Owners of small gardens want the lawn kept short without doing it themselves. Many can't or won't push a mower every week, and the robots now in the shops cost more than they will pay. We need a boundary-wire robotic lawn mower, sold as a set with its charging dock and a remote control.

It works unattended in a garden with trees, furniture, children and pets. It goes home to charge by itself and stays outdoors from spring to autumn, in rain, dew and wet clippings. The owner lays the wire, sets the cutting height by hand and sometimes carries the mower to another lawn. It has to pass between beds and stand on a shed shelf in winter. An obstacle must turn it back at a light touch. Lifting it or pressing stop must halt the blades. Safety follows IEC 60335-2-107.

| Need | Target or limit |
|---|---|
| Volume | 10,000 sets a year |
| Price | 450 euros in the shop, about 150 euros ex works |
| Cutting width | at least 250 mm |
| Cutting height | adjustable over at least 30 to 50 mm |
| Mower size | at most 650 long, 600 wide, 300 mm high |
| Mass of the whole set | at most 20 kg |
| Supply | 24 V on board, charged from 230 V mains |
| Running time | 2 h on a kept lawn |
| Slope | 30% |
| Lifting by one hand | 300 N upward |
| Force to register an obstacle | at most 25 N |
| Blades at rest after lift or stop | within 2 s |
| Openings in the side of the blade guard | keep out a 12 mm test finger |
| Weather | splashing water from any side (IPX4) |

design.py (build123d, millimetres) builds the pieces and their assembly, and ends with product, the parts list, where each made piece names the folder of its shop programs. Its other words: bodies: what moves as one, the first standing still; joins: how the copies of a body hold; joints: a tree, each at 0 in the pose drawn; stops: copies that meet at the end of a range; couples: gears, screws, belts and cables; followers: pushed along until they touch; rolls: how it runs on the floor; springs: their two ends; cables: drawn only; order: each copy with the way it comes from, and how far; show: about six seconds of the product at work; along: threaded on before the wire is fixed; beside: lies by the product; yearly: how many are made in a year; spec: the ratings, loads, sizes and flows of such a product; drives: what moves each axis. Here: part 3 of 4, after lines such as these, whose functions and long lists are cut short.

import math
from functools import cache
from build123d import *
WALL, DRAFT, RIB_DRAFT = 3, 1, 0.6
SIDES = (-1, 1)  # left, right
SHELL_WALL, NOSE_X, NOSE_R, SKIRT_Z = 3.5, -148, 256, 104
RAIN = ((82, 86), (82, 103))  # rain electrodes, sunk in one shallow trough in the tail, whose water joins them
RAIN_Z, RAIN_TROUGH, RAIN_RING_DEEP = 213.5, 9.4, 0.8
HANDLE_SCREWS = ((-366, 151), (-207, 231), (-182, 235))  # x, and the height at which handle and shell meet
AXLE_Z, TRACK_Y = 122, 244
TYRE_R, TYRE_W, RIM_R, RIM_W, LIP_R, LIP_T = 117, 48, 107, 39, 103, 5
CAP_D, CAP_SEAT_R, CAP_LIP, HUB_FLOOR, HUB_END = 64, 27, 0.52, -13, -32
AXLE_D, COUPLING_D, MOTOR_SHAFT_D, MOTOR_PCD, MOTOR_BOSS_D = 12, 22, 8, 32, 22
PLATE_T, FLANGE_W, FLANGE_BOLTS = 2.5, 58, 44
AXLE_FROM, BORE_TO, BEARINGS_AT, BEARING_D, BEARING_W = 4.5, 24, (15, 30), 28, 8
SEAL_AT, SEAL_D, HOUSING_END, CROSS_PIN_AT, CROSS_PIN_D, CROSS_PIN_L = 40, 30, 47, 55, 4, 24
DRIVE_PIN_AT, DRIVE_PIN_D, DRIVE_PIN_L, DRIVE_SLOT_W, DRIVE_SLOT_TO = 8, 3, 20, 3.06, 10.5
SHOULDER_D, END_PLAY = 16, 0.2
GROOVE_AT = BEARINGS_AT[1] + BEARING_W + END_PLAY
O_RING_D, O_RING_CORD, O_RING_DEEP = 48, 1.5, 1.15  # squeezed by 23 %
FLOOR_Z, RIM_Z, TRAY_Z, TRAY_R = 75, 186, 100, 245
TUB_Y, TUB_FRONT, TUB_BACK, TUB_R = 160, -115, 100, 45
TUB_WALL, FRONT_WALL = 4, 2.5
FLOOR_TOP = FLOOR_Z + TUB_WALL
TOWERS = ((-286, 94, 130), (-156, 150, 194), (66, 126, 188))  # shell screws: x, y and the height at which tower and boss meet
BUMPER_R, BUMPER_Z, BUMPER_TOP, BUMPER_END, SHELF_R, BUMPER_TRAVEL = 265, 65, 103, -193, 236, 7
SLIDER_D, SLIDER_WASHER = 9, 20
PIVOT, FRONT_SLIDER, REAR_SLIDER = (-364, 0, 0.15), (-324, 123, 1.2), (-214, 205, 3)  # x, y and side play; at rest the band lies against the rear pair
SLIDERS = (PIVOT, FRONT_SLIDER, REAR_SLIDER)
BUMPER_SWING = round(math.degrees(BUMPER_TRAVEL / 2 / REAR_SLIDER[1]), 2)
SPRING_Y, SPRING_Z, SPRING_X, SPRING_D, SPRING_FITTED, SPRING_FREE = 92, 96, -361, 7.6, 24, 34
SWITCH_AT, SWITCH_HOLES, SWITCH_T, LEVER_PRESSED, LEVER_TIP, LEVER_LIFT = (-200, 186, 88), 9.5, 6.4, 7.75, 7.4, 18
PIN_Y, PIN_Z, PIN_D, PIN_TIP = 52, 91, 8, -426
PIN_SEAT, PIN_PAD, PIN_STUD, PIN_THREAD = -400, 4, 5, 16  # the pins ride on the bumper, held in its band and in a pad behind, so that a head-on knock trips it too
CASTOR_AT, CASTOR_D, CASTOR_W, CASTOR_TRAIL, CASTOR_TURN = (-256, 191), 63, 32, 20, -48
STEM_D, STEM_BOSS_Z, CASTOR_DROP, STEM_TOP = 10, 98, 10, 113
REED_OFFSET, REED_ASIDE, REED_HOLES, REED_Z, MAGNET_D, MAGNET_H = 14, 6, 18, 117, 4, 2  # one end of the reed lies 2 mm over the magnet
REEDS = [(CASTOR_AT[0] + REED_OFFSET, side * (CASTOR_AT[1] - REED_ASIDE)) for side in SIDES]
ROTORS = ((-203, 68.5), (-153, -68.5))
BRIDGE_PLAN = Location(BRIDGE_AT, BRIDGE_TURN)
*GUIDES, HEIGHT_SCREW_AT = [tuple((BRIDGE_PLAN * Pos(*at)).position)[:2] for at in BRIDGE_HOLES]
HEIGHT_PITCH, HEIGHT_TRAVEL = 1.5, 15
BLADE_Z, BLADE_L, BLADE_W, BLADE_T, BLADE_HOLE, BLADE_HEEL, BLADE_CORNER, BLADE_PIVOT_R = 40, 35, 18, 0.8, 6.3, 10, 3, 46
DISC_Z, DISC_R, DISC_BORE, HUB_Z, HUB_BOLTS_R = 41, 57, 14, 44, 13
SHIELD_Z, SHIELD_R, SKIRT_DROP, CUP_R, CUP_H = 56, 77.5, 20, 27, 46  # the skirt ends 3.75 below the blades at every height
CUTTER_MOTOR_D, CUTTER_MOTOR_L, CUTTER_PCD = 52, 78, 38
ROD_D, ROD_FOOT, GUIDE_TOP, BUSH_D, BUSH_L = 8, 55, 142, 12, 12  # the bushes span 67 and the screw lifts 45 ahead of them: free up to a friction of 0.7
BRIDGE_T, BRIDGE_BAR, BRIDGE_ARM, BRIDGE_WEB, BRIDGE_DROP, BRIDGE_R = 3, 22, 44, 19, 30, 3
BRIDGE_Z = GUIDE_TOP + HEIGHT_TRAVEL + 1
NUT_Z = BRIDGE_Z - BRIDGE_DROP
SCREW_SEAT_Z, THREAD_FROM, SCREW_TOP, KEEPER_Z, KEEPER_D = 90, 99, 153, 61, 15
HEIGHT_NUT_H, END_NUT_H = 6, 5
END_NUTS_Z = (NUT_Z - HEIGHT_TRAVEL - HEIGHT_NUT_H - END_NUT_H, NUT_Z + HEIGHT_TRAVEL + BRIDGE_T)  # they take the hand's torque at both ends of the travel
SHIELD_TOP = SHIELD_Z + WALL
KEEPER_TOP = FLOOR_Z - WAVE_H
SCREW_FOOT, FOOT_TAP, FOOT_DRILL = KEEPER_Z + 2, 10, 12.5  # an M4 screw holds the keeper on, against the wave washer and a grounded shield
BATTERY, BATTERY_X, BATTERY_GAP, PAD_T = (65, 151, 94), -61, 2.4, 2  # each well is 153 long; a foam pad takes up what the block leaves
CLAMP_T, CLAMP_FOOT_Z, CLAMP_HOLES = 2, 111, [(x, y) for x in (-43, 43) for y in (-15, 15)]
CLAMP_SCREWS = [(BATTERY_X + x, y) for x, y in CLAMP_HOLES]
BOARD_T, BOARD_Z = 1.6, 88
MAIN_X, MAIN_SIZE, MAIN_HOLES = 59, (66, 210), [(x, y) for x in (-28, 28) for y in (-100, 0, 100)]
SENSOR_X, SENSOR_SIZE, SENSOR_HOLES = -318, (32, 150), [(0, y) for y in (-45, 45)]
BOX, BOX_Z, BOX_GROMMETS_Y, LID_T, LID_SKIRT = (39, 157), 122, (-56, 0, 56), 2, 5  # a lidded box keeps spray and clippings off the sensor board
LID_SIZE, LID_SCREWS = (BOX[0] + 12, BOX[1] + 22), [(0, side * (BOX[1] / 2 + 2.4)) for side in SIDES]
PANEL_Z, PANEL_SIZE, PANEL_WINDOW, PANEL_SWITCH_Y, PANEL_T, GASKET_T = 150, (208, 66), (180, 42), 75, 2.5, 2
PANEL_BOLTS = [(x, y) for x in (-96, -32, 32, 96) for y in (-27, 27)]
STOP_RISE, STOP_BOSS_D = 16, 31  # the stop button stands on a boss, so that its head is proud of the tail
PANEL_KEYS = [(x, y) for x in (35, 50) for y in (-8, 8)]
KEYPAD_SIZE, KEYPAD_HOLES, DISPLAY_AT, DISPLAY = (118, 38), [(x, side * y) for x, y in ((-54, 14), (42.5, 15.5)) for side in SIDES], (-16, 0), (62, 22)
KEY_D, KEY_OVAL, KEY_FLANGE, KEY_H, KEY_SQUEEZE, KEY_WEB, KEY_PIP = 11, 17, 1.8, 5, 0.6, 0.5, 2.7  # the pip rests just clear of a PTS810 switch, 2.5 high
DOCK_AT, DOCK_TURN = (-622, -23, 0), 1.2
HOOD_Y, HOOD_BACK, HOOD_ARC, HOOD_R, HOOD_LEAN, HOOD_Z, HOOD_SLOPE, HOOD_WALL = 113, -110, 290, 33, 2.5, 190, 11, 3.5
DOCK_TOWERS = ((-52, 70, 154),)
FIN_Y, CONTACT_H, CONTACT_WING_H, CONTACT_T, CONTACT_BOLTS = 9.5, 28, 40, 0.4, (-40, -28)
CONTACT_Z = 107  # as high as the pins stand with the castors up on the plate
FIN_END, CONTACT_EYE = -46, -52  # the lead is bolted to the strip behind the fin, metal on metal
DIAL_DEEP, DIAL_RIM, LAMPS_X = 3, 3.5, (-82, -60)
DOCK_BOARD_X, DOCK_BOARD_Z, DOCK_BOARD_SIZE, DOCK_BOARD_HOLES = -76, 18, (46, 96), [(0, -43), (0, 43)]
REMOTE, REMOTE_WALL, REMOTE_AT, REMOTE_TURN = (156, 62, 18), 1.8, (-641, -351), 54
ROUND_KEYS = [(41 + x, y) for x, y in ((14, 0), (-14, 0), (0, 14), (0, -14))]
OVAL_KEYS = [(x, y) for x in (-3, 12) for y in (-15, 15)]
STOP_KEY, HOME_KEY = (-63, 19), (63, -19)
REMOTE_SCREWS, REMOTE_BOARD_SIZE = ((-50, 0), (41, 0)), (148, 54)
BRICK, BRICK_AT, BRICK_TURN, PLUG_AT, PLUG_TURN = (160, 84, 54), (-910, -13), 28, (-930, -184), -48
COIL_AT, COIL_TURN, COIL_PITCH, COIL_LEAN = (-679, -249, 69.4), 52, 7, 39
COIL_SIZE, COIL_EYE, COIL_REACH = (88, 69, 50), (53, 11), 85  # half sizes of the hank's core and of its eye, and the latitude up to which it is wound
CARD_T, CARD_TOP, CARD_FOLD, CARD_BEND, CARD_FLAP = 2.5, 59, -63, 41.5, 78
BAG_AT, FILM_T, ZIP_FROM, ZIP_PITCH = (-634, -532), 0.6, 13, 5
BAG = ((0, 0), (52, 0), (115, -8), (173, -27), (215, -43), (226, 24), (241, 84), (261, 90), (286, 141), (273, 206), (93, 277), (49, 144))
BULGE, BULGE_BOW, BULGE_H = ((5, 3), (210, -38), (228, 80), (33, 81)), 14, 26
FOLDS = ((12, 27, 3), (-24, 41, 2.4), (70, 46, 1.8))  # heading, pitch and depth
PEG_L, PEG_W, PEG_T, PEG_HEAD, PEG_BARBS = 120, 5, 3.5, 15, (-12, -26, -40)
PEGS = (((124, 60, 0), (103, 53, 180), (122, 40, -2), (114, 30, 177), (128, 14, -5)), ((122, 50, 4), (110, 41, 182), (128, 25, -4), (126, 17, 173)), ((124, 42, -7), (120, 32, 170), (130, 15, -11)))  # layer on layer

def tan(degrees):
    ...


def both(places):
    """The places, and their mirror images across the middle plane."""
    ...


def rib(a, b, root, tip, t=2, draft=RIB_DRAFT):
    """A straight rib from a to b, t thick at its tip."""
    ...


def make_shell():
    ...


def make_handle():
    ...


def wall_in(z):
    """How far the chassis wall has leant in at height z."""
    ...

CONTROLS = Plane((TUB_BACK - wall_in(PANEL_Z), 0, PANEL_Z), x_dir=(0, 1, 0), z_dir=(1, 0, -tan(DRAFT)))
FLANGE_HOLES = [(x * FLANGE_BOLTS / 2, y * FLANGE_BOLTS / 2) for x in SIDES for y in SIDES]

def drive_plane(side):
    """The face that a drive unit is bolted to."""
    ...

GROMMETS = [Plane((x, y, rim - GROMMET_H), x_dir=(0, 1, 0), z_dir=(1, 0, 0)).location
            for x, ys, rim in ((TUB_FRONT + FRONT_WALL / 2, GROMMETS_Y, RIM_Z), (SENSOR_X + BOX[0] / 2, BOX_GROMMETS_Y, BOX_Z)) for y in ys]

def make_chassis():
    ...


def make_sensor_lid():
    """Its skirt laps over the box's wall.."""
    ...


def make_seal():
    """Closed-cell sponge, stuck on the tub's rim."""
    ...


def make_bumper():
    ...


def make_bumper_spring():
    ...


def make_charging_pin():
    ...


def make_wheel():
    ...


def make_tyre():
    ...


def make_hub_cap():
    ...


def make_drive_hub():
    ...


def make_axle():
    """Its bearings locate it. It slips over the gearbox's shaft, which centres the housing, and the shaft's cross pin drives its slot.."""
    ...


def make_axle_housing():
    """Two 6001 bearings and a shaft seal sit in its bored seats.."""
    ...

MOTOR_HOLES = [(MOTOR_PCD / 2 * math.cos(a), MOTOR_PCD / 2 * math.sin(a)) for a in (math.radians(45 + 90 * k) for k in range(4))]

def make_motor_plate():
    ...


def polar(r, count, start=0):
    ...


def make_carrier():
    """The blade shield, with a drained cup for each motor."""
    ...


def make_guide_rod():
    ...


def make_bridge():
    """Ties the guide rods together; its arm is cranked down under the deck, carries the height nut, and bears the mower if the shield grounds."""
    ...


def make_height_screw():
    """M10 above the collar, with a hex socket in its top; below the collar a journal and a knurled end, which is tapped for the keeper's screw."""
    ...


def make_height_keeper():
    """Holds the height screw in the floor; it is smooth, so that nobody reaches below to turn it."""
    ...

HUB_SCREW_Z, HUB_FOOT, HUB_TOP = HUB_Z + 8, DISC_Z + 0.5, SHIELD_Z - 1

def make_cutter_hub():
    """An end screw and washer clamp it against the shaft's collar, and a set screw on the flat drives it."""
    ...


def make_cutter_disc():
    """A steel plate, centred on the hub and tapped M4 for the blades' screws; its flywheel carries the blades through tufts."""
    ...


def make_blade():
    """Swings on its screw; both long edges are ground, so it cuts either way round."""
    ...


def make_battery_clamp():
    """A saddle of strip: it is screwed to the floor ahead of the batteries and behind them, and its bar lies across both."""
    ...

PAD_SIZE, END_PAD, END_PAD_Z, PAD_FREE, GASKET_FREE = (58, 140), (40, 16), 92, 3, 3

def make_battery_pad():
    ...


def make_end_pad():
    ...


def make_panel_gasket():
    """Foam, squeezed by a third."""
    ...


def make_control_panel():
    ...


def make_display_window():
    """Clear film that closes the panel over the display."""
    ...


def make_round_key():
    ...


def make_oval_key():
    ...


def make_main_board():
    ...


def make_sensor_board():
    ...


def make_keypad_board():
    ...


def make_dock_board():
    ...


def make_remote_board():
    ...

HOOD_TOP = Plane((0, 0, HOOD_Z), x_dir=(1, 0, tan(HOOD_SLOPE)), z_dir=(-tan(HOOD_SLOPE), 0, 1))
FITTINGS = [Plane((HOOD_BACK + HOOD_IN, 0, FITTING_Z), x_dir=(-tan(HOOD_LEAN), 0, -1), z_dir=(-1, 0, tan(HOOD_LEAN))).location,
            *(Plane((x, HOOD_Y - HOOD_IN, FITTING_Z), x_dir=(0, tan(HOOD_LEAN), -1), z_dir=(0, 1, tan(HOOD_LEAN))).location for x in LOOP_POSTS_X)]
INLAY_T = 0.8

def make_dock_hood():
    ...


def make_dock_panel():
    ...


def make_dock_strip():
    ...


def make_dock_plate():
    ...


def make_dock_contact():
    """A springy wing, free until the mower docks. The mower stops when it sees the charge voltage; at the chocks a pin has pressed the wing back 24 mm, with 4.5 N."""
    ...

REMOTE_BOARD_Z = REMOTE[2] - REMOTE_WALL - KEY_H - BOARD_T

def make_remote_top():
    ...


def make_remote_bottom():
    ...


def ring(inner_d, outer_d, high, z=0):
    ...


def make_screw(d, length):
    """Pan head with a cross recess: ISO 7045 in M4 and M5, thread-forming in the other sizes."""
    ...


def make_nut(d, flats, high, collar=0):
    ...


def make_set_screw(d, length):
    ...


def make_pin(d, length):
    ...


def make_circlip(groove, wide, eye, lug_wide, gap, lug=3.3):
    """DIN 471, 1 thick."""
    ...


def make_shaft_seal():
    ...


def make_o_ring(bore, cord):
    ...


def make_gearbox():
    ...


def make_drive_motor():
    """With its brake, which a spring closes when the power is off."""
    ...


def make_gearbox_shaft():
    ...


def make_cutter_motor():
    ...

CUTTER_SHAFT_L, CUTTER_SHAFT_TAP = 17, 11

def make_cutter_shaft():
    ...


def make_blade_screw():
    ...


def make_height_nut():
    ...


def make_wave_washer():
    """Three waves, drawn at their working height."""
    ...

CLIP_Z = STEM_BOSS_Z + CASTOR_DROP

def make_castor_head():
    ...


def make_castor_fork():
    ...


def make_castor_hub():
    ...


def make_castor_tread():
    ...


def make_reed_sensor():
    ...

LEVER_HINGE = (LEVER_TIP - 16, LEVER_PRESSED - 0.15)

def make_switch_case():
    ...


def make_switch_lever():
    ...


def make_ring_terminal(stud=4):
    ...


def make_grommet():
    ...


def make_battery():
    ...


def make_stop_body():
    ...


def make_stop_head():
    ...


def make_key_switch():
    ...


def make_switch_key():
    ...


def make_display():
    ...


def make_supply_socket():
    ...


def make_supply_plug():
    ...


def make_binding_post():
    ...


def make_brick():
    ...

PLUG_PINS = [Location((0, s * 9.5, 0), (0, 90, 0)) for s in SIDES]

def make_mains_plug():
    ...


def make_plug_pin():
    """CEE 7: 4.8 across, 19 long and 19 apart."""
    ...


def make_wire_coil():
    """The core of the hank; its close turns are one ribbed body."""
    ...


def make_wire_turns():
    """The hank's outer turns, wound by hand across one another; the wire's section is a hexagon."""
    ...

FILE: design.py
def make_coil_card():
    """The card that the hank is wound on; its free end is creased, and props the hank."""
    fold = Vector(0, CARD_FOLD)
    with BuildPart() as card:
        with BuildSketch(Plane.YZ):
            with BuildLine():
                FilletPolyline((0, CARD_TOP), fold, fold + Vector(0, -CARD_FLAP).rotate(Axis.Z, CARD_BEND), radius=4 * CARD_T)
            trace(line_width=CARD_T)
        extrude(amount=COIL_EYE[0] - 0.35, both=True)
    return card.part

@cache
def bulge():
    """Where the pegs lie, the upper film stands up in folds: all that lies under it."""
    def film(s, t):
        a, b, c, d = map(Vector, BULGE)
        at = (a + (b - a) * s + Vector(0, 4 * BULGE_BOW * s * (1 - s))) * (1 - t) + (d + (c - d) * s) * t
        folds = sum(deep * math.cos(2 * math.pi * at.rotate(Axis.Z, -heading).Y / pitch) for heading, pitch, deep in FOLDS)
        return at + Vector(0, 0, (BULGE_H + folds) * (1 - abs(2 * s - 1) ** 3) * (1 - abs(2 * t - 1) ** 3) - 1)
    with BuildPart() as part:
        extrude(Face.make_surface_from_array_of_points([[film(i / 28, j / 22) for j in range(23)] for i in range(29)], tol=0.3), amount=2 * BULGE_H, dir=(0, 0, -1))
    return part.part


def make_peg_bag():
    mouth, corner = Vector(BAG[-3]), Vector(BAG[-2])
    along = (mouth - corner).normalized()
    with BuildPart() as bag:
        with BuildSketch():
            Polygon(*BAG, align=None)
        extrude(amount=FILM_T)
        for inside in (along.rotate(Axis.Z, -90) * (ZIP_FROM + k * ZIP_PITCH) for k in range(2)):
            add(rib(corner + inside + along * 2, mouth + inside - along * 3, FILM_T / 2, 1.8, 1.2, 10))
        for drop, floor, mode in ((0, FILM_T / 4, Mode.ADD), (2.5 * FILM_T, FILM_T / 2, Mode.SUBTRACT)):
            add((Pos(0, 0, -drop) * bulge()).split(Plane.XY.offset(floor)), mode=mode)
        with Locations(sum(map(Vector, BULGE), Vector()) / len(BULGE)):
            Cylinder(3, 2 * FILM_T, mode=Mode.SUBTRACT)  # air hole in the lower film
    return bag.part


def make_pegs():
    """Barbed spikes, whose hooked heads hold the wire to the ground; the heap in the bag is one body."""
    top, half = PEG_L / 2, PEG_W / 2
    with BuildSketch() as peg:
        Polygon((-top, 0), (10 - top, -half), (top, -half), (top, PEG_HEAD - half), (top - 14, PEG_HEAD - half), (top - 14, PEG_HEAD - half - 4), (top - 6, PEG_HEAD - half - 4), (top - 6, half), (10 - top, half), align=None)
        for x in PEG_BARBS:
            Polygon((x - 8, half - 0.5), (x - 8, 0.5 - half), (x, -half - 1.5), (x, half + 1.5), align=None)
    with BuildPart() as heap:
        for layer, pegs in enumerate(PEGS):
            with BuildSketch(Plane.XY.offset(FILM_T / 2 + layer * PEG_T)):
                with Locations([Location((x, y), turn) for x, y, turn in pegs]):
                    add(peg.sketch)
            extrude(amount=PEG_T)
    return heap.part


# ---------------------------------------------------------------- where the pieces stand

FLIP = Rotation(180, 0, 0)
NAMES = dict(zip(SIDES, ("left", "right")))
DRIVES = [drive_plane(side).location for side in SIDES]
WHEELS = [place * Pos(0, 0, TRACK_Y - TUB_Y) for place in DRIVES]
CASTORS = both([CASTOR_AT])
FORKS = [Location((x, y, 0), (0, 0, CASTOR_TURN)) for x, y in CASTORS]
ROLLERS = [place * Location((CASTOR_TRAIL, 0, CASTOR_D / 2), (90, 0, 0)) for place in FORKS]
CUTTERS = sorted(ROTORS, key=lambda rotor: rotor[1])
DISCS = [Location((x, y, 0), (0, 0, 180)) for x, y in CUTTERS]
PIVOTS = [disc * Rotation(0, 0, turn) * Pos(BLADE_PIVOT_R, 0, 0) for disc in DISCS for turn in (0, 180)]
SWITCHES = [Plane((x, y, z + SWITCH_T * (y > 0)), x_dir=(0, y, 0), z_dir=(0, 0, -y)).location for x, y, z in both([SWITCH_AT])]
FLANGE_SEATS = [place * Pos(x, y, 0.02 - TUB_WALL - wall_in((place * Pos(x, y)).position.Z - 5)) * FLIP for place in DRIVES for x, y in FLANGE_HOLES]
PINS = [Plane((PIN_SEAT + PIN_PAD, side * PIN_Y, PIN_Z), x_dir=(0, -side, 0), z_dir=(1, 0, 0)).location for side in SIDES]
BATTERIES = [Location((BATTERY_X, side * (BATTERY[1] + BATTERY_GAP) / 2, FLOOR_TOP + PAD_T), (0, 0, 90 - 90 * side)) for side in SIDES]
END_PADS = [Plane((BATTERY_X, side * (TUB_Y - TUB_WALL - wall_in(END_PAD_Z)), END_PAD_Z), x_dir=(1, 0, 0), z_dir=(0, -side, tan(DRAFT))).location for side in SIDES]
PANEL = CONTROLS.offset(GASKET_T).location
STOP, KEY = PANEL * Pos(PANEL_SWITCH_Y, 0, PANEL_T + STOP_RISE), PANEL * Pos(-PANEL_SWITCH_Y, 0, PANEL_T)
DOCK = Location(DOCK_AT, (0, 0, DOCK_TURN))
CONTACTS = [DOCK * Plane((0, side * (FIN_Y + 1.35), CONTACT_Z), x_dir=(1, 0, 0), z_dir=(0, side, tan(0.52))).location for side in SIDES]
CONTACT_EYES = [place * Location((CONTACT_EYE, 0, CONTACT_T), (0, 0, 90 * side)) for place, side in zip(CONTACTS, SIDES)]
SUPPLY, *LOOP_POSTS = (DOCK * place for place in FITTINGS)
LOOP_EYES = [place * Pos(0, 0, -HOOD_WALL - 3.2) * FLIP for place in LOOP_POSTS]
HANDSET = Location((*REMOTE_AT, FILM_T), (0, 0, REMOTE_TURN))
HANDSET_KEYS = HANDSET * Pos(0, 0, REMOTE_BOARD_Z + BOARD_T)
CHARGER = Location((*BRICK_AT, BRICK[1] / 2), (0, 0, BRICK_TURN)) * Rotation(90, 0, 0)
MAINS_PLUG = Location((*PLUG_AT, 18), (0, 0, PLUG_TURN))
COIL = Location(COIL_AT, (0, 0, COIL_TURN)) * Rotation(0, -COIL_PITCH, 0) * Rotation(COIL_LEAN, 0, 0)
BAG_PLACE = Location(BAG_AT, REMOTE_TURN)
PIN_EYES = [place * Pos(0, 0, 3.5) for place in PINS]
ON_BOARD = BOARD_Z + BOARD_T

if __name__ == "__main__":
    m4x8, m4x10, m4x12, m4_nut = make_screw(4, 8), make_screw(4, 10), make_screw(4, 12), make_nut(4, 7, 3.2)
    m4_lock_nut, terminal, round_key = make_nut(4, 7, 3.2, 1.8), make_ring_terminal(), make_round_key()
    wheel, tyre, cap, axle, housing = make_wheel(), make_tyre(), make_hub_cap(), make_axle(), make_axle_housing()
    assembly = Compound(children=[
        Location() * make_chassis(),  # Chassis-1
        Location() * make_shell(),  # Shell-1
        Location() * make_handle(),  # Handle-1
        Location() * make_bumper(),  # Bumper-1
        Pos(0, 0, RIM_Z) * make_seal(),  # Tub seal-1
        *[Pos(x, y, z - WALL) * FLIP * make_screw(4.2, 16) for x, y, z in both(TOWERS)],  # Shell screw
        *[Pos(x, 0, z - SHELL_WALL) * FLIP * make_screw(4.2, 13) for x, z in HANDLE_SCREWS],  # Handle screw
        *[place * wheel for place in WHEELS],  # Wheel
        *[place * tyre for place in WHEELS],  # Tyre
        *[place * cap for place in WHEELS],  # Hub cap
        *[place * Pos(0, 0, HUB_FLOOR + WALL) * ring(5.3, 10, 1) for place in WHEELS],  # Wheel washer
        *[place * Pos(0, 0, HUB_FLOOR + WALL + 1) * make_screw(5, 12) for place in WHEELS],  # Wheel screw
        *[place * axle for place in DRIVES],  # Axle
        *[place * Location((-CROSS_PIN_L / 2, 0, CROSS_PIN_AT), (0, 90, 0)) * make_pin(CROSS_PIN_D, CROSS_PIN_L) for place in DRIVES],  # Cross pin
        *[place * make_drive_hub() for place in WHEELS],  # Drive hub
        *[place * housing for place in DRIVES],  # Axle housing
        *[place * Pos(0, 0, z) * ring(AXLE_D, 17.1, BEARING_W) for place in DRIVES for z in BEARINGS_AT],  # Bearing inner ring
        *[place * Pos(0, 0, z) * ring(17.7, BEARING_D, BEARING_W) for place in DRIVES for z in BEARINGS_AT],  # Bearing outer ring
        *[place * Pos(0, 0, GROOVE_AT + 0.05) * make_circlip(11.5, 1.8, 1.7, 3.4, 3.3) for place in DRIVES],  # Axle circlip
        *[place * Pos(0, 0, SEAL_AT) * make_shaft_seal() for place in DRIVES],  # Shaft seal
        *[place * make_motor_plate() for place in DRIVES],  # Motor plate
        *[place * Pos(0, 0, z) * make_o_ring(O_RING_D, O_RING_CORD) for place in DRIVES for z in (-O_RING_DEEP / 2, PLATE_T + O_RING_DEEP / 2)],  # Flange O-ring
        *[place * make_gearbox() for place in DRIVES],  # Drive gearbox
        *[place * make_drive_motor() for place in DRIVES],  # Drive motor
        *[place * make_gearbox_shaft() for place in DRIVES],  # Drive shaft
        *[place * Location((-DRIVE_PIN_L / 2, 0, DRIVE_PIN_AT), (0, 90, 0)) * make_pin(DRIVE_PIN_D, DRIVE_PIN_L) for place in DRIVES],  # Drive pin
        *[place * Pos(0, 0, BEARINGS_AT[0] + BEARING_W) * ring(AXLE_D + 0.2, SHOULDER_D, BEARINGS_AT[1] - BEARINGS_AT[0] - BEARING_W) for place in DRIVES],  # Bearing spacer
        *[place * Pos(x, y, PLATE_T) * m4x10 for place in DRIVES for x, y in MOTOR_HOLES],  # Gearbox screw
        *[place * Pos(x, y, PLATE_T + 4) * make_screw(5, 20) for place in DRIVES for x, y in FLANGE_HOLES],  # Flange bolt
        *[place * ring(5.3, 10, 1) for place in FLANGE_SEATS],  # Flange seal washer
        *[place * Pos(0, 0, 1) * make_nut(5, 8, 4.7, 1.5) for place in FLANGE_SEATS],  # Flange nut
        *[Pos(x, y) * make_castor_head() for x, y in CASTORS],  # Castor stem
        *[place * make_castor_fork() for place in FORKS],  # Castor fork
        *[place * make_castor_hub() for place in ROLLERS],  # Castor hub
        *[place * make_castor_tread() for place in ROLLERS],  # Castor tread
        *[Pos(x, y, CLIP_Z) * make_circlip(9.6, 1.8, 1.5, 3, 2.4) for x, y in CASTORS],  # Stem circlip
        *[Pos(x, y, STEM_TOP) * ring(0, MAGNET_D, MAGNET_H) for x, y in CASTORS],  # Lift magnet
        *[Pos(x, y, REED_Z) * make_reed_sensor() for x, y in REEDS],  # Lift sensor
        *[Pos(x, y + s * REED_HOLES / 2, REED_Z + 2.5) * make_screw(2.9, 9.5) for x, y in REEDS for s in SIDES],  # Sensor screw
        *[Pos(x, y, BUMPER_TOP + 0.3) * ring(4.3, SLIDER_WASHER, 1.2) for x, y, _ in both(SLIDERS)],  # Bumper washer
        *[Pos(x, y, BUMPER_TOP + 1.5) * make_screw(4.2, 16) for x, y, _ in both(SLIDERS)],  # Bumper screw
        *[Location((SPRING_X, side * SPRING_Y, SPRING_Z), (0, 90, 0)) * make_bumper_spring() for side in SIDES],  # Bumper spring
        *[place * make_switch_case() for place in SWITCHES],  # Bumper switch
        *[place * make_switch_lever() for place in SWITCHES],  # Switch lever
        *[Pos(x, y + s * SWITCH_HOLES / 2, z + SWITCH_T) * make_screw(2.2, 13) for x, y, z in both([SWITCH_AT]) for s in SIDES],  # Switch screw
        *[place * Pos(0, 0, -PIN_PAD) * FLIP * make_charging_pin() for place in PINS],  # Charging pin
        *[place * ring(5.3, 10, 1) for place in PINS],  # Pin washer
        *[place * Pos(0, 0, 1) * make_nut(PIN_STUD, 8, 2.5) for place in PINS],  # Pin back nut
        *[place * make_ring_terminal(PIN_STUD) for place in PIN_EYES],  # Pin terminal
        *[place * Pos(0, 0, 0.8) * make_nut(PIN_STUD, 8, 4.7, 1.5) for place in PIN_EYES],  # Pin nut
        Location() * make_carrier(),  # Carrier-1
        *[Pos(x, y, SHIELD_TOP) * FLIP * make_cutter_motor() for x, y in CUTTERS],  # Cutter motor
        *[Pos(x + u, y + v, SHIELD_Z) * FLIP * m4x8 for x, y in CUTTERS for u, v in polar(CUTTER_PCD / 2, 4, 45)],  # Cutter motor screw
        *[place * Pos(0, 0, SHIELD_TOP) * FLIP * make_cutter_shaft() for place in DISCS],  # Cutter shaft
        *[place * make_cutter_hub() for place in DISCS],  # Cutter hub
        *[place * Location((8, 0, HUB_SCREW_Z), (0, 90, 0)) * make_set_screw(4, 5) for place in DISCS],  # Hub set screw
        *[place * Pos(0, 0, HUB_FOOT - 1) * ring(4.3, 12, 1) for place in DISCS],  # Hub washer
        *[place * Pos(0, 0, HUB_FOOT - 1) * FLIP * m4x10 for place in DISCS],  # Hub end screw
        *[place * make_cutter_disc() for place in DISCS],  # Cutter disc
        *[place * Pos(x, y, DISC_Z) * FLIP * m4x8 for place in DISCS for x, y in polar(HUB_BOLTS_R, 3, 60)],  # Disc screw
        *[place * Pos(0, 0, BLADE_Z - 0.25) * make_blade() for place in PIVOTS],  # Blade
        *[place * Pos(0, 0, DISC_Z - 1.3) * FLIP * make_blade_screw() for place in PIVOTS],  # Blade screw
        *[Pos(x, y, ROD_FOOT) * make_guide_rod() for x, y in GUIDES],  # Guide rod
        *[Pos(x, y, z) * ring(ROD_D + 0.02, BUSH_D, BUSH_L) for x, y in GUIDES for z in (FLOOR_Z, GUIDE_TOP - BUSH_L)],  # Guide bush
        *[Pos(x, y, ROD_FOOT - WALL) * FLIP * m4x10 for x, y in GUIDES],  # Rod screw
        Pos(0, 0, BRIDGE_Z) * BRIDGE_PLAN * make_bridge(),  # Bridge-1
        *[Pos(x, y, BRIDGE_Z + BRIDGE_T) * m4x10 for x, y in GUIDES],  # Bridge screw
        Pos(*HEIGHT_SCREW_AT, NUT_Z) * make_height_nut(),  # Height nut-1
        Pos(*HEIGHT_SCREW_AT) * make_height_screw(),  # Height screw-1
        *[Pos(*HEIGHT_SCREW_AT, z) * make_nut(10, 16, END_NUT_H) for z in END_NUTS_Z],  # End nut
        Pos(*HEIGHT_SCREW_AT) * make_height_keeper(),  # Height keeper-1
        Pos(*HEIGHT_SCREW_AT, KEEPER_Z) * FLIP * m4x10,  # Keeper screw-1
        Pos(*HEIGHT_SCREW_AT, KEEPER_TOP) * make_wave_washer(),  # Wave washer-1
        *[place * Pos(0, 0, -(PAD_T + PAD_FREE) / 2) * make_battery_pad() for place in BATTERIES],  # Battery pad
        *[place * make_end_pad() for place in END_PADS],  # End pad
        *[place * make_battery() for place in BATTERIES],  # Battery
        Pos(BATTERY_X, 0) * make_battery_clamp(),  # Battery clamp-1
        *[Pos(x, y, CLAMP_FOOT_Z + CLAMP_T) * make_screw(4.2, 13) for x, y in CLAMP_SCREWS],  # Clamp screw
        Pos(MAIN_X, 0, BOARD_Z) * make_main_board(),  # Main board-1
        Pos(SENSOR_X, 0, BOARD_Z) * make_sensor_board(),  # Sensor board-1
        *[Pos(at + x, y, ON_BOARD) * make_screw(2.9, 9.5) for at, holes in ((MAIN_X, MAIN_HOLES), (SENSOR_X, SENSOR_HOLES)) for x, y in holes],  # Board screw
        *[place * make_grommet() for place in GROMMETS],  # Grommet
        Pos(SENSOR_X, 0, BOX_Z) * make_sensor_lid(),  # Sensor lid-1
        *[Pos(SENSOR_X + x, y, BOX_Z + LID_T) * make_screw(2.9, 9.5) for x, y in LID_SCREWS],  # Lid screw
        PANEL * make_control_panel(),  # Control panel-1
        PANEL * Pos(0, 0, -(GASKET_T + GASKET_FREE) / 2) * make_panel_gasket(),  # Panel gasket-1
        *[PANEL * Pos(x, y, PANEL_T) * make_screw(4, 16) for x, y in PANEL_BOLTS],  # Panel screw
        *[PANEL * Pos(x, y, -GASKET_T - TUB_WALL) * FLIP * m4_lock_nut for x, y in PANEL_BOLTS],  # Panel nut
        PANEL * Pos(0, 0, -KEY_H - BOARD_T) * make_keypad_board(),  # Keypad board-1
        PANEL * Pos(*DISPLAY_AT, -KEY_H) * make_display(),  # Display-1
        PANEL * Pos(*DISPLAY_AT, PANEL_T) * make_display_window(),  # Display window-1
        *[PANEL * Pos(x, y, -KEY_H) * round_key for x, y in PANEL_KEYS],  # Panel key
        *[PANEL * Pos(x, y, -KEY_H - BOARD_T) * FLIP * make_screw(2.2, 6.5) for x, y in KEYPAD_HOLES],  # Keypad screw
        STOP * make_stop_body(),  # Stop switch-1
        STOP * make_stop_head(),  # Stop button-1
        STOP * Pos(0, 0, -PANEL_T) * FLIP * make_nut(16, 19, 4),  # Stop nut-1
        KEY * make_key_switch(),  # Key switch-1
        KEY * make_switch_key(),  # Key-1
        KEY * Pos(0, 0, -PANEL_T) * FLIP * make_nut(19, 22, 3),  # Key switch nut-1
        *[Pos(x, y, RAIN_Z - RAIN_RING_DEEP / 2) * make_o_ring(4, 1) for x, y in RAIN],  # Electrode O-ring
        *[Pos(x, y, RAIN_Z) * m4x12 for x, y in RAIN],  # Rain electrode
        *[Pos(x, y, RAIN_Z - z) * FLIP * m4_nut for x, y in RAIN for z in (SHELL_WALL, SHELL_WALL + 4)],  # Electrode nut
        *[Location((x, y, RAIN_Z - SHELL_WALL - 3.2), (0, 180, 0)) * terminal for x, y in RAIN],  # Electrode terminal
        DOCK * make_dock_plate(),  # Dock plate-1
        DOCK * make_dock_hood(),  # Dock hood-1
        DOCK * HOOD_TOP.offset(-DIAL_DEEP).location * make_dock_panel(),  # Dock panel-1
        DOCK * HOOD_TOP.offset(-INLAY_T).location * make_dock_strip(),  # Dock strip-1
        SUPPLY * make_supply_socket(),  # Supply socket-1
        SUPPLY * Pos(0, 0, -HOOD_WALL - 0.09) * FLIP * make_nut(12, 14, 4),  # Socket nut-1
        SUPPLY * make_supply_plug(),  # Supply plug-1
        LOOP_POSTS[0] * make_binding_post(),  # Red loop post-1
        LOOP_POSTS[1] * make_binding_post(),  # Black loop post-1
        *[place * Pos(0, 0, z) * m4_nut for place in LOOP_EYES for z in (-3.2, 0.8)],  # Loop nut
        *[place * terminal for place in LOOP_EYES],  # Loop terminal
        *[DOCK * Pos(x, y, z - WALL) * FLIP * make_screw(4.2, 16) for x, y, z in both(DOCK_TOWERS)],  # Hood screw
        *[place * make_dock_contact() for place in CONTACTS],  # Dock contact
        *[place * terminal for place in CONTACT_EYES],  # Contact terminal
        *[place * Pos(0, 0, 0.8) * m4x8 for place in CONTACT_EYES],  # Terminal screw
        *[place * Pos(0, 0, -CONTACT_T) * FLIP * m4_lock_nut for place in CONTACT_EYES],  # Terminal nut
        *[place * Pos(x, 0, CONTACT_T) * m4x8 for place in CONTACTS for x in CONTACT_BOLTS],  # Contact screw
        *[place * Pos(x, 0, -2.73) * FLIP * m4_nut for place in CONTACTS for x in CONTACT_BOLTS],  # Contact nut
        DOCK * Pos(DOCK_BOARD_X, 0, DOCK_BOARD_Z) * make_dock_board(),  # Dock board-1
        *[DOCK * Pos(DOCK_BOARD_X + x, y, DOCK_BOARD_Z + BOARD_T) * make_screw(2.9, 9.5) for x, y in DOCK_BOARD_HOLES],  # Dock board screw
        HANDSET * make_remote_bottom(),  # Remote bottom-1
        HANDSET * make_remote_top(),  # Remote top-1
        HANDSET * Pos(0, 0, REMOTE_BOARD_Z) * make_remote_board(),  # Remote board-1
        *[HANDSET_KEYS * Pos(x, y) * round_key for x, y in ROUND_KEYS],  # Round key
        *[HANDSET_KEYS * Pos(x, y) * make_oval_key() for x, y in OVAL_KEYS],  # Oval key
        HANDSET_KEYS * Pos(*STOP_KEY) * round_key,  # Red key-1
        HANDSET_KEYS * Pos(*HOME_KEY) * round_key,  # Orange key-1
        *[HANDSET * Pos(x, y, REMOTE_BOARD_Z - 2) * FLIP * make_screw(2.2, 8) for x, y in REMOTE_SCREWS],  # Remote screw
        CHARGER * make_brick(),  # Charger-1
        MAINS_PLUG * make_mains_plug(),  # Mains plug-1
        *[MAINS_PLUG * place * make_plug_pin() for place in PLUG_PINS],  # Plug pin
        COIL * make_wire_coil(),  # Wire coil-1
        COIL * make_wire_turns(),  # Wire turns-1
        COIL * make_coil_card(),  # Coil card-1
        BAG_PLACE * make_peg_bag(),  # Peg bag-1
        BAG_PLACE * make_pegs(),  # Pegs-1
    ])


# ---------------------------------------------------------------- product

def made(folder, material, finish, **more):
    return {"folder": folder, "material": material, "finish": finish, **more}


def bought(name, material, finish, grams, **more):
    return {"bought": name, "material": material, "finish": finish, "grams": grams, **more}


def thread(male, d, pitch, start, end):
    return {"male": male, "d": d, "pitch": pitch, "from": list(start), "to": list(end)}


def standard(name, *pieces):
    return {piece: {"bought": name, "finish": "stainless steel"} for piece in pieces}


def copies(piece, *numbers):
    return [f"{piece}-{n}" for n in numbers]


def upto(piece, count):
    return copies(piece, *range(1, count + 1))


def share(piece, unit, each):
    """The copies of a piece that belong to unit 1 or 2."""
    return copies(piece, *range((unit - 1) * each + 1, unit * each + 1))


def point(place, x=0, y=0, z=0):
    return [round(v, 3) for v in (place * Pos(x, y, z)).position]


def way(place, x=0, y=0, z=1):
    return [round(v, 5) for v in (place * Pos(x, y, z)).position - place.position]


def put(names, direction=None, travel=0, **more):
    step = {"put": [names] if isinstance(names, str) else names, **more}
    return {**step, "from": list(direction), "travel": travel} if direction else step


def group(name, *steps):
    return {"group": name, "steps": list(steps)}


GREEN, BLACK, GREY = "#3f8580 plastic", "#2a2c30 plastic", "#4a4d54 plastic"
GEARMOTOR = "planetary gear motor 42 mm, 24 V, 60 rpm, 5 N m, 8 mm shaft with a cross hole for a 3 mm press pin, spring-applied brake 24 V, 5 W, 5 N m at the shaft"
CUTTER_MOTOR = "brushed DC motor 52 x 78, 24 V, 45 W, 4000 rpm, 0.1 N m, closed can, sealed ball bearings, 8 mm shaft with collar, flat and M4 end"
BEARING = "deep groove ball bearing 6001-2RS, 12 x 28 x 8"
CASTOR = "swivel castor 63 x 32, polyurethane, stem 10 x 38 with a 9.6 x 1.1 groove, 40 kg"
MICROSWITCH = "subminiature microswitch with lever, 20 x 10, 5 A, sealed, operating position 8.8"
STOP_BUTTON = "emergency stop button 16 mm, 30 mm head, twist release, 1 NC, 3 A, IP65"
KEY_SWITCH = "key switch 19 mm, 2 positions, 1 NO, 2 A, IP65"
RING_TERMINAL = bought("crimp ring lug for an M4 stud, wire to 1.5 mm2", "tinned copper", "tin", 0.8)
HANK = "hank of boundary wire on a card, 1 mm2, 35 m"
PEG_PACK = "zip bag of 12 barbed pegs for the boundary wire"
PLUG = "moulded two-pin mains plug 230 V, 10 A, on a 1.5 m cord"

PIECES = {
    "Shell": made("shell", "ASA", GREEN),
    "Handle": made("handle", "PP-GF30", "#3d3d45 plastic"),
    "Chassis": made("chassis", "ABS", BLACK),
    "Bumper": made("bumper", "PP", "#3a3b40 plastic"),
    "Sensor lid": made("sensor_lid", "ABS", BLACK),
    "Tub seal": made("tub_seal", "foam", "black foam"),
    "Wheel": made("wheel", "ASA", GREY),
    "Tyre": made("tyre", "rubber NR", "#45464a rubber"),
    "Hub cap": made("hub_cap", "PP", GREY),
    "Axle": made("axle", "stainless steel 303", "stainless steel"),
    "Drive hub": made("drive_hub", "sintered stainless steel", "stainless steel"),
    "Axle housing": made("axle_housing", "zinc", "dark grey zinc"),
    "Motor plate": made("motor_plate", "steel DC01", "zinc steel"),
    "Bumper spring": made("bumper_spring", "stainless steel 304", "stainless steel"),
    "Charging pin": made("charging_pin", "brass C260", "nickel", threads=[thread(True, PIN_STUD, 0.8, (0, 0, -PIN_THREAD), (0, 0, -1.5))]),
    "Carrier": made("carrier", "PA6-GF30", BLACK),
    "Cutter hub": made("cutter_hub", "aluminium 6061-T6", "aluminium"),
    "Cutter disc": made("cutter_disc", "steel DC01", "zinc steel"),
    "Blade": made("blade", "stainless steel 420", "stainless steel"),
    "Guide rod": made("guide_rod", "stainless steel 303", "stainless steel"),
    "Bridge": made("bridge", "structural steel S355", "zinc steel"),
    "Height screw": made("height_screw", "stainless steel 304", "stainless steel", threads=[thread(True, 10, HEIGHT_PITCH, (0, 0, THREAD_FROM), (0, 0, SCREW_TOP)), thread(False, 4, 0.7, (0, 0, SCREW_FOOT), (0, 0, SCREW_FOOT + FOOT_TAP))]),
    "Height keeper": made("height_keeper", "PA6", BLACK),
    "Battery clamp": made("battery_clamp", "galvanised steel DX51D", "zinc steel"),
    "Battery pad": made("battery_pad", "foam", "black foam"),
    "End pad": made("end_pad", "foam", "black foam"),
    "Control panel": made("control_panel", "ASA", "#d9a520 plastic"),
    "Panel gasket": made("panel_gasket", "foam", "black foam"),
    "Display window": made("display_window", "PC", "clear"),
    "Panel key": made("round_key", "silicone", "#2a2c30 rubber"),
    "Round key": made("round_key", "silicone", "#eeeeea rubber"),
    "Red key": made("round_key", "silicone", "#c8405a rubber"),
    "Orange key": made("round_key", "silicone", "#e3b072 rubber"),
    "Oval key": made("oval_key", "silicone", "#eeeeea rubber"),
    "Main board": made("main_board", "FR4", "green"),
    "Sensor board": made("sensor_board", "FR4", "green"),
    "Keypad board": made("keypad_board", "FR4", "green"),
    "Dock board": made("dock_board", "FR4", "green"),
    "Remote board": made("remote_board", "FR4", "green"),
    "Dock plate": made("dock_plate", "PP", "#5b6069 plastic"),
    "Dock hood": made("dock_hood", "ASA", "#34363d plastic"),
    "Dock strip": made("dock_strip", "PC", "#7cc0e6 plastic"),
    "Dock contact": made("dock_contact", "phosphor bronze", "#33302c metal", flexible=True),
    "Remote top": made("remote_top", "ABS", "#55627a plastic"),
    "Remote bottom": made("remote_bottom", "ABS", BLACK),
    "Dock panel": bought("membrane panel with two status LEDs, 5 V", "PET", "#9fd8e0 plastic", 4),
    "Drive gearbox": bought(GEARMOTOR, "steel and zinc", "steel", 350, threads=[thread(False, 4, 0.7, (x, y, 0), (x, y, -8)) for x, y in MOTOR_HOLES]),
    "Drive motor": bought(GEARMOTOR, "zinc steel", "grey zinc steel", 430),
    "Drive shaft": bought(GEARMOTOR, "steel C45", "steel", 12),
    "Cutter motor": bought(CUTTER_MOTOR, "zinc steel", "grey zinc steel", 520, threads=[thread(False, 4, 0.7, (x, y, 0), (x, y, -8)) for x, y in polar(CUTTER_PCD / 2, 4, 45)]),
    "Cutter shaft": bought(CUTTER_MOTOR, "stainless steel 420", "steel", 10, threads=[thread(False, 4, 0.7, (0, 0, CUTTER_SHAFT_L), (0, 0, CUTTER_SHAFT_L - CUTTER_SHAFT_TAP))]),
    "Castor stem": bought(CASTOR, "zinc steel", "zinc steel", 55),
    "Castor fork": bought(CASTOR, "zinc steel", "#b5a572 zinc steel", 76),
    "Castor hub": bought(CASTOR, "PP", "#9c9a94 plastic", 42),
    "Castor tread": bought(CASTOR, "polyurethane", "#93424c plastic", 45),
    "Battery": bought("sealed lead-acid battery 12 V, 7 Ah, 151 x 65 x 94, 4.8 mm tabs", "ABS and lead", "black plastic", 2200),
    "Bumper switch": bought(MICROSWITCH, "PBT", "black plastic", 1.6),
    "Switch lever": bought(MICROSWITCH, "stainless steel 301", "stainless steel", 0.2),

    "Lift sensor": bought("flanged reed sensor 28 x 21, 1 NO, 0.5 A", "PBT", "black plastic", 4),
    "Lift magnet": {"bought": "MAGNET 4x2"},
    "Stop switch": bought(STOP_BUTTON, "PA6", "black plastic", 10, threads=[thread(True, 16, 1, (0, 0, -9.5), (0, 0, -0.5))]),
    "Stop button": bought(STOP_BUTTON, "PA6", "red plastic", 6),
    "Stop nut": bought("panel nut M16 x 1", "PA6", "grey plastic", 1.5, threads=[thread(False, 16, 1, (0, 0, 0), (0, 0, 4))]),
    "Key switch": bought(KEY_SWITCH, "zinc", "chrome", 32, threads=[thread(True, 19, 1, (0, 0, -12), (0, 0, -0.5))]),
    "Key": bought(KEY_SWITCH, "brass", "nickel", 14),
    "Key switch nut": bought("panel nut M19 x 1", "brass", "nickel", 4, threads=[thread(False, 19, 1, (0, 0, 0), (0, 0, 3))]),
    "Display": bought("character LCD 16 x 2, I2C, 5 V, with pins", "glass", "#8fa58a glass", 14),
    "Bearing inner ring": bought(BEARING, "bearing steel", "steel", 6),
    "Bearing outer ring": bought(BEARING, "bearing steel", "steel", 16),
    "Shaft seal": bought("lip seal 12 x 30 x 7, NBR", "rubber", "black rubber", 6),
    "Axle circlip": bought("shaft circlip DIN 471 12 x 1, groove 11.5 x 1.1", "spring steel", "blackened steel", 0.5),
    "Stem circlip": bought("shaft circlip DIN 471 10 x 1, groove 9.6 x 1.1", "spring steel", "blackened steel", 0.4),
    "Guide bush": bought("sintered bush 8 x 12 x 12", "sintered bronze", "bronze", 5),
    "Height nut": bought("self-clinching nut M10, hardened steel, zinc plated", "hardened steel", "zinc steel", 10, threads=[thread(False, 10, HEIGHT_PITCH, (0, 0, -HEIGHT_NUT_H), (0, 0, BRIDGE_T - 0.2))]),
    "Wave washer": bought("wave spring washer 10 x 16 x 0.2, for 10 mm shaft, 30 N", "spring steel", "bright steel", 0.2, flexible=True),
    "Blade screw": bought("mower blade screw M4 x 6, shoulder 6 x 1.3, with locking patch", "stainless steel 304", "stainless steel", 2.2, threads=[thread(True, 4, 0.7, (0, 0, -1.3), (0, 0, -7.4))]),
    "Flange O-ring": {"bought": "ORING 48x1.5"},
    "Flange seal washer": {"bought": "NYLON M5"},
    "Electrode O-ring": {"bought": "ORING 4x1"},
    "Grommet": bought("split drop-in rubber grommet for a 12 x 19 slot, bore 8, 3 mm panel", "rubber", "black rubber", 2),
    "Bumper washer": bought("penny washer 4.3 x 20 x 1.2", "stainless steel 304", "stainless steel", 2.8),
    "Hub washer": bought("large washer ISO 7093 M4", "stainless steel 304", "stainless steel", 0.8),
    "Bearing spacer": bought("spacer tube 12.2 x 16 x 7", "stainless steel 304", "stainless steel", 4.7),
    "Pin terminal": bought("crimp ring lug for an M5 stud, wire to 1.5 mm2", "tinned copper", "tin", 0.9),
    "Electrode terminal": RING_TERMINAL,
    "Contact terminal": RING_TERMINAL,
    "Loop terminal": RING_TERMINAL,
    "Supply socket": bought("DC barrel socket, panel 5.5 x 2.5, M12, 30 V 5 A", "PA6", "black plastic", 2.6, threads=[thread(True, 12, 1, (0, 0, -14), (0, 0, -0.5))]),
    "Socket nut": bought("panel nut M12 x 1", "brass", "nickel", 2, threads=[thread(False, 12, 1, (0, 0, 0), (0, 0, 4))]),
    "Supply plug": bought("moulded DC barrel plug 5.5 x 2.5, 5 A, on a 5 m cord", "PVC", "black plastic", 6),
    **{f"{colour} loop post": bought("binding post 4 mm, M4 stud, slim, 10 A", "brass", f"{colour.lower()} plastic", 6, threads=[thread(True, 4, 0.7, (0, 0, -18), (0, 0, -0.5))]) for colour in ("Red", "Black")},
    "Charger": bought("desktop three-stage lead-acid charger 230 V to 29.8 V, float 28 V, 2 A, 60 W, double insulated, fused", "ABS", BLACK, 420),
    "Mains plug": bought(PLUG, "PVC", "#4b5058 plastic", 40),
    "Plug pin": bought(PLUG, "brass", "nickel", 2.9),
    "Wire coil": bought(HANK, "PVC and copper", "#8b8c90 plastic", 355),
    "Wire turns": bought(HANK, "PVC and copper", "#8b8c90 plastic", 165),
    "Coil card": bought(HANK, "card", "#cdb894 card", 12),
    "Peg bag": bought(PEG_PACK, "LDPE", "clear", 12),
    "Pegs": bought(PEG_PACK, "PP", "#3f7a62 plastic", 30),
    # Set screws, and the machine screws of gearboxes, cutters, rods, bridge and keeper, go in with medium thread-locker
    **standard("TAPPING 4.2x16", "Shell screw", "Hood screw", "Bumper screw"),
    **standard("TAPPING 4.2x13", "Handle screw", "Clamp screw"),
    **standard("TAPPING 2.9x9.5", "Sensor screw", "Board screw", "Dock board screw", "Lid screw"),
    **standard("TAPPING 2.2x6.5", "Keypad screw"),
    **standard("TAPPING 2.2x13", "Switch screw"),
    **standard("TAPPING 2.2x8", "Remote screw"),
    **standard("ISO7045 M4x8", "Cutter motor screw", "Disc screw", "Contact screw", "Terminal screw"),
    **standard("ISO7045 M4x10", "Gearbox screw", "Rod screw", "Bridge screw", "Hub end screw", "Keeper screw"),
    **standard("ISO7045 M4x12", "Rain electrode"),
    **standard("ISO7045 M4x16", "Panel screw"),
    "Wheel screw": bought("pan head screw ISO 7045 M5 x 12, with a dry nylon patch", "stainless steel 304", "stainless steel", 3.3, threads=[thread(True, 5, 0.8, (0, 0, -12), (0, 0, 0))]),
    **standard("ISO7045 M5x20", "Flange bolt"),
    **standard("ISO4026 M4x5", "Hub set screw"),
    **standard("ISO4035 M5", "Pin back nut"),
    **standard("ISO4035 M10", "End nut"),
    **standard("ISO10511 M4", "Terminal nut", "Panel nut"),
    **standard("ISO4032 M4", "Electrode nut", "Contact nut", "Loop nut"),
    **standard("ISO7040 M5", "Flange nut", "Pin nut"),
    **standard("ISO7089 M5", "Wheel washer", "Pin washer"),
    **standard("ISO2338 4x24", "Cross pin"),
    "Drive pin": bought("hardened dowel pin ISO 8734 3 x 20", "bearing steel", "steel", 1.1),
}

X, Y, Z = (1, 0, 0), (0, 1, 0), (0, 0, 1)
AHEAD, BELOW = (-1, 0, 0), (0, 0, -1)
BODIES = {
    "chassis": ["Chassis-1"],
    "bumper": ["Bumper-1", *(c for piece in ("Charging pin", "Pin washer", "Pin back nut", "Pin terminal", "Pin nut") for c in upto(piece, 2))],
    "carrier": ["Carrier-1", "Bridge-1", "Height nut-1", *upto("Cutter motor screw", 8), *(c for piece in ("Cutter motor", "Guide rod", "Rod screw", "Bridge screw") for c in upto(piece, 2))],
    "height screw": ["Height screw-1", "Height keeper-1", "Keeper screw-1", *upto("End nut", 2)],
    "stop button": ["Stop button-1"],
    "key": ["Key-1"],
}
JOINTS = [
    {"name": "height screw", "type": "hinge", "on": "chassis", "moves": "height screw", "at": [*HEIGHT_SCREW_AT, FLOOR_Z], "axis": Z,
     "range": [s * 360 * HEIGHT_TRAVEL / HEIGHT_PITCH for s in SIDES], "holds_by": ["Wave washer-1", "Height keeper-1"]},
    {"name": "cutting height", "type": "slide", "on": "chassis", "moves": "carrier", "at": [*GUIDES[0], GUIDE_TOP], "axis": Z, "range": [-HEIGHT_TRAVEL, HEIGHT_TRAVEL]},
    {"name": "bumper", "type": "turn-slide", "on": "chassis", "moves": "bumper", "at": [*PIVOT[:2], TRAY_Z], "axis": X, "about": Z,
     "range": {"slide": [0, BUMPER_TRAVEL], "turn": [-BUMPER_SWING, BUMPER_SWING]}, "after": {"bumper.slide": BUMPER_TRAVEL / 2}},
    {"name": "stop button", "type": "slide", "on": "chassis", "moves": "stop button", "at": point(STOP), "axis": way(STOP, z=-1), "range": [0, 4], "holds_by": ["Stop switch-1", "Stop button-1"]},
    {"name": "key", "type": "hinge", "on": "chassis", "moves": "key", "at": point(KEY), "axis": way(KEY), "range": [0, 90], "holds_by": ["Key switch-1", "Key-1"]},
]
JOINS = [["Height nut-1", "Bridge-1", "press"], ["Height keeper-1", "Height screw-1", "press"], ["Display-1", "Keypad board-1", "solder"],
         ["Dock panel-1", "Dock hood-1", "glue"], ["Dock strip-1", "Dock hood-1", "glue"], ["Remote bottom-1", "Peg bag-1", "rests"], ["Wire coil-1", "Coil card-1", "linked"], ["Display window-1", "Control panel-1", "glue"], ["Tub seal-1", "Chassis-1", "glue"],
         ["Supply plug-1", "Supply socket-1", "press"],  # the socket's spring contacts grip it
         *[[nut, "Height screw-1", "glue"] for nut in upto("End nut", 2)],  # strong thread-locker
         *[[bush, "Chassis-1", "press"] for bush in upto("Guide bush", 4)], *[[pad, "Chassis-1", "glue"] for pad in upto("Battery pad", 2) + upto("End pad", 2)]]
STOPS = [{"joint": "cutting height", "at": -HEIGHT_TRAVEL, "between": ["Height nut-1", "End nut-1"]}, {"joint": "cutting height", "at": HEIGHT_TRAVEL, "between": ["Bridge-1", "End nut-2"]},
         *[{"joint": "bumper.slide", "at": at, "between": ["Bumper-1", "Chassis-1"]} for at in (0, BUMPER_TRAVEL)]]
DRIVEN, FOLLOWERS, SPRINGS, UNITS = [], [], [], []

for n, side in enumerate(SIDES, 1):
    name, out, one = NAMES[side], (0, side, 0), lambda *pieces: [f"{piece}-{n}" for piece in pieces]
    castor, roller, disc, switch = CASTORS[n - 1], ROLLERS[n - 1], DISCS[n - 1], SWITCHES[n - 1]
    BODIES |= {
        f"{name} wheel": [*one("Wheel", "Tyre", "Hub cap", "Wheel washer", "Wheel screw", "Drive hub", "Axle", "Cross pin", "Axle circlip", "Bearing spacer", "Drive shaft", "Drive pin"), *share("Bearing inner ring", n, 2)],
        f"{name} castor stem": one("Castor stem", "Stem circlip", "Lift magnet"),
        f"{name} castor fork": one("Castor fork"),
        f"{name} castor wheel": one("Castor hub", "Castor tread"),
        f"{name} cutter": [*one("Cutter shaft", "Cutter hub", "Hub set screw", "Hub washer", "Hub end screw", "Cutter disc"), *share("Disc screw", n, 3), *share("Blade screw", n, 2)],
        f"{name} switch lever": one("Switch lever"),
    }
    JOINTS += [
        {"name": f"{name} wheel", "type": "hinge", "on": "chassis", "moves": f"{name} wheel", "at": [0, side * (TRACK_Y - TYRE_W / 2), AXLE_Z], "axis": (0, -1, 0)},
        {"name": f"{name} castor drop", "type": "slide", "on": "chassis", "moves": f"{name} castor stem", "at": [*castor, FLOOR_Z], "axis": BELOW, "range": [0, CASTOR_DROP], "lifted": True, "holds_by": "load"},
        {"name": f"{name} castor swivel", "type": "hinge", "on": f"{name} castor stem", "moves": f"{name} castor fork", "at": [*castor, FLOOR_Z - 4], "axis": Z},
        {"name": f"{name} castor wheel", "type": "hinge", "on": f"{name} castor fork", "moves": f"{name} castor wheel", "at": point(roller), "axis": way(roller)},
        {"name": f"{name} cutter", "type": "hinge", "on": "carrier", "moves": f"{name} cutter", "at": point(disc, z=SHIELD_Z), "axis": Z},
        {"name": f"{name} switch lever", "type": "hinge", "on": "chassis", "moves": f"{name} switch lever", "at": point(switch, *LEVER_HINGE, 3.2), "axis": way(switch, z=-1), "range": [-LEVER_LIFT, 0]},
    ]
    for k in (2 * n - 1, 2 * n):
        BODIES[f"blade {k}"] = [f"Blade-{k}"]
        JOINTS.append({"name": f"blade {k}", "type": "hinge", "on": f"{name} cutter", "moves": f"blade {k}", "at": point(PIVOTS[k - 1], z=BLADE_Z), "axis": Z})
        JOINS += [[f"Bearing outer ring-{k}", f"Axle housing-{n}", "press"], [f"Bearing inner ring-{k}", f"Axle-{n}", "press"]]
    JOINS += [[*one("Tyre", "Wheel"), "press"], [*one("Hub cap", "Wheel"), "snap"], [*one("Cross pin", "Axle"), "press"], [*one("Drive pin", "Drive shaft"), "press"], [*one("Shaft seal", "Axle housing"), "press"], [*one("Lift magnet", "Castor stem"), "glue"],
              [*one("Axle circlip", "Axle"), "snap"], [*one("Stem circlip", "Castor stem"), "snap"]]
    STOPS += [{"joint": f"{name} castor drop", "at": 0, "between": [f"Castor stem-{n}", "Chassis-1"]}, {"joint": f"{name} castor drop", "at": CASTOR_DROP, "between": [f"Stem circlip-{n}", "Chassis-1"]}]
    DRIVEN += [{"joint": f"{name} wheel", "by": one("Drive gearbox", "Drive shaft"), "rated": 5, "peak": 8, "speed": 135},  # the controller holds it to half speed
               {"joint": f"{name} cutter", "by": one("Cutter motor", "Cutter shaft"), "rated": 0.1, "peak": 0.25, "speed": 24000}]
    FOLLOWERS.append({"joint": f"{name} switch lever", "between": [f"Switch lever-{n}", "Bumper-1"], "toward": -1})
    SPRINGS.append({"copy": f"Bumper spring-{n}", "from": ["bumper", [SPRING_X, side * SPRING_Y, SPRING_Z]], "to": ["chassis", [SPRING_X + SPRING_FITTED, side * SPRING_Y, SPRING_Z]]})
    bearings = [[f"Bearing outer ring-{k}", f"Bearing inner ring-{k}"] for k in (2 * n - 1, 2 * n)]
    UNITS += [
        # The inboard bearing is pressed on by its inner ring and in by its outer ring; the outboard one by both, with the axle backed up
        group(f"{name} axle", put(one("Axle")), put(bearings[0], out, 56), put(one("Bearing spacer"), out, 48)),
        group(f"{name} housing", put(one("Axle housing")), put(f"@{name} axle", (0, -side, 0), 70), put(bearings[1], out, 40), put(one("Axle circlip"), out, 35), put(one("Shaft seal"), out, 32),
              put(one("Cross pin"), X, 25), put(f"Flange O-ring-{2 * n}", (0, -side, 0), 4)),
        group(f"{name} drive", put(one("Drive gearbox", "Drive motor", "Drive shaft")), put(one("Drive pin"), X, 16), put(one("Motor plate"), out, 25), put(share("Gearbox screw", n, 4), out, 12),
              put(f"@{name} housing", out, 22)),
        put(f"Flange O-ring-{2 * n - 1}", out, 4), put(f"@{name} drive", out, 150), put(share("Flange bolt", n, 4), out, 22),
        *[put(share(piece, 2 * n - 1 + k, 2), path=[[0, -side * 14, 0], [s * 6, 0, 0], [0, 0, 100]]) for piece in ("Flange seal washer", "Flange nut") for k, s in enumerate(SIDES)],
        put(one("Castor stem", "Castor fork", "Castor hub", "Castor tread"), BELOW, 40), put(one("Stem circlip"), Z, 8), put(one("Lift magnet"), Z, 5),
        put(one("Lift sensor"), Z, 10), put(share("Sensor screw", n, 2), Z, 12),
        put(one("Bumper switch", "Switch lever"), Z, 15), put(share("Switch screw", n, 2), Z, 15), put(one("Bumper spring"), Z, 10),
    ]

BACK = way(PANEL)
FRONT = way(PANEL, z=-1)
ORDER = [
    put("Chassis-1"), put(copies("Guide bush", 1, 3), BELOW, 14), put(copies("Guide bush", 2, 4), Z, 14),
    *UNITS,
    put("Height screw-1", Z, 30), put("End nut-1", Z, 54), put("Wave washer-1", BELOW, 14), put("Height keeper-1", BELOW, 14), put("Keeper screw-1", BELOW, 12),
    group("cutter unit", put("Carrier-1"), *[put([f"Cutter motor-{n}", f"Cutter shaft-{n}"], Z, 66) for n in (1, 2)], put(upto("Cutter motor screw", 8), BELOW, 10),
          put(upto("Guide rod", 2), Z, 8), put(upto("Rod screw", 2), BELOW, 12), put(upto("Cutter hub", 2), BELOW, 22),
          put(upto("Hub washer", 2), BELOW, 8), put(upto("Hub end screw", 2), BELOW, 14), put(upto("Hub set screw", 2), AHEAD, 8)),
    put("@cutter unit", BELOW, 118),
    group("bridge", put("Bridge-1"), put("Height nut-1", BELOW, 6)), put("@bridge", Z, 34), put(upto("Bridge screw", 2), Z, 12), put("End nut-2", Z, 10),
    group("bumper", put("Bumper-1"), put(upto("Charging pin", 2), AHEAD, 24), *[put(upto(piece, 2), X, 14) for piece in ("Pin washer", "Pin back nut", "Pin terminal", "Pin nut")]),
    put("@bumper", Z, 60), put(upto("Bumper washer", 5), Z, 5), put(upto("Bumper screw", 5), Z, 18),
    put(["Main board-1", "Sensor board-1"], Z, 110), put(upto("Board screw", 8), Z, 12),
    put(upto("Battery pad", 2) + upto("End pad", 2), Z, 110), put(upto("Battery", 2), Z, 110), put("Battery clamp-1", Z, 100), put(upto("Clamp screw", 4), Z, 15),
    group("keypad", put("Keypad board-1"), put("Display-1", BACK, 5)),
    group("controls", put("Control panel-1"), put("Display window-1", BACK, 4), put(upto("Panel key", 4), FRONT, 10), put("@keypad", FRONT, 12), put(upto("Keypad screw", 4), FRONT, 8),
          put(["Stop switch-1", "Stop button-1"], BACK, 38), put("Stop nut-1", FRONT, 34), put(["Key switch-1", "Key-1"], BACK, 36), put("Key switch nut-1", FRONT, 32), put("Panel gasket-1", FRONT, 36)),
    put("@controls", BACK, 40), put(upto("Panel screw", 8), BACK, 18), put(upto("Panel nut", 8), FRONT, 9),
    put(upto("Grommet", 6), Z, 24), put("Sensor lid-1", Z, 10), put(upto("Lid screw", 2), Z, 12), put("Tub seal-1", Z, 10),
    group("shell", put("Shell-1"), put("Handle-1", Z, 30), put(upto("Handle screw", 3), BELOW, 15), put(upto("Electrode O-ring", 2), Z, 4), put(upto("Rain electrode", 2), Z, 14),
          put(copies("Electrode nut", 1, 3), BELOW, 12), put(upto("Electrode terminal", 2), BELOW, 8), put(copies("Electrode nut", 2, 4), BELOW, 8)),
    put("@shell", Z, 100), put(upto("Shell screw", 6), BELOW, 135),
    *[step for n, side in enumerate(SIDES, 1) for step in (
        group(f"wheel {n}", put(f"Wheel-{n}"), put(f"Tyre-{n}", (0, side, 0), 46)), put(f"Drive hub-{n}", (0, side, 0), 22), put(f"@wheel {n}", (0, side, 0), 35),
        put(f"Wheel washer-{n}", (0, side, 0), 12), put(f"Wheel screw-{n}", (0, side, 0), 22), put(f"Hub cap-{n}", (0, side, 0), 10),
        put(f"Cutter disc-{n}", BELOW, 14))],
    put(upto("Disc screw", 6), BELOW, 10), put(upto("Blade", 4), BELOW, 5), put(upto("Blade screw", 4), BELOW, 10),
    group("hood", put("Dock hood-1"), put(["Dock panel-1", "Dock strip-1"], Z, 5), put("Supply socket-1", way(SUPPLY), 22), put("Socket nut-1", way(SUPPLY, z=-1), 18),
          *[step for n, (colour, eye) in enumerate(zip(("Red", "Black"), LOOP_EYES), 1) for step in (
              put(f"{colour} loop post-1", way(eye, z=-1), 20), *(put(piece, way(eye), 16) for piece in (f"Loop nut-{2 * n - 1}", f"Loop terminal-{n}", f"Loop nut-{2 * n}")))]),
    group("dock", put("Dock plate-1"), *[step for n, place in enumerate(CONTACTS, 1) for step in (
        put(f"Dock contact-{n}", Z, 40), put(f"Contact terminal-{n}", way(place), 6), put(f"Terminal screw-{n}", way(place), 10), put(f"Terminal nut-{n}", way(place, z=-1), 7),
        put(share("Contact screw", n, 2), way(place), 10), put(share("Contact nut", n, 2), way(place, z=-1), 6))],
          put("Dock board-1", Z, 20), put(upto("Dock board screw", 2), Z, 12), put("@hood", Z, 150), put(upto("Hood screw", 2), BELOW, 150)),
    group("remote", put("Remote top-1"), put([*upto("Round key", 4), *upto("Oval key", 4), "Red key-1", "Orange key-1"], BELOW, 12), put("Remote board-1", BELOW, 8),
          put("Remote bottom-1", BELOW, 10), put(upto("Remote screw", 2), BELOW, 18)),
    put("@dock", AHEAD, 100), put("Supply plug-1", way(SUPPLY), 12), put(["Peg bag-1", "Pegs-1"], Z, 30), put("Charger-1", Z, 30), put(["Mains plug-1", *upto("Plug pin", 2)], Z, 30), put("@remote", Z, 30),
    put(["Wire coil-1", "Wire turns-1", "Coil card-1"], Z, 30),
]
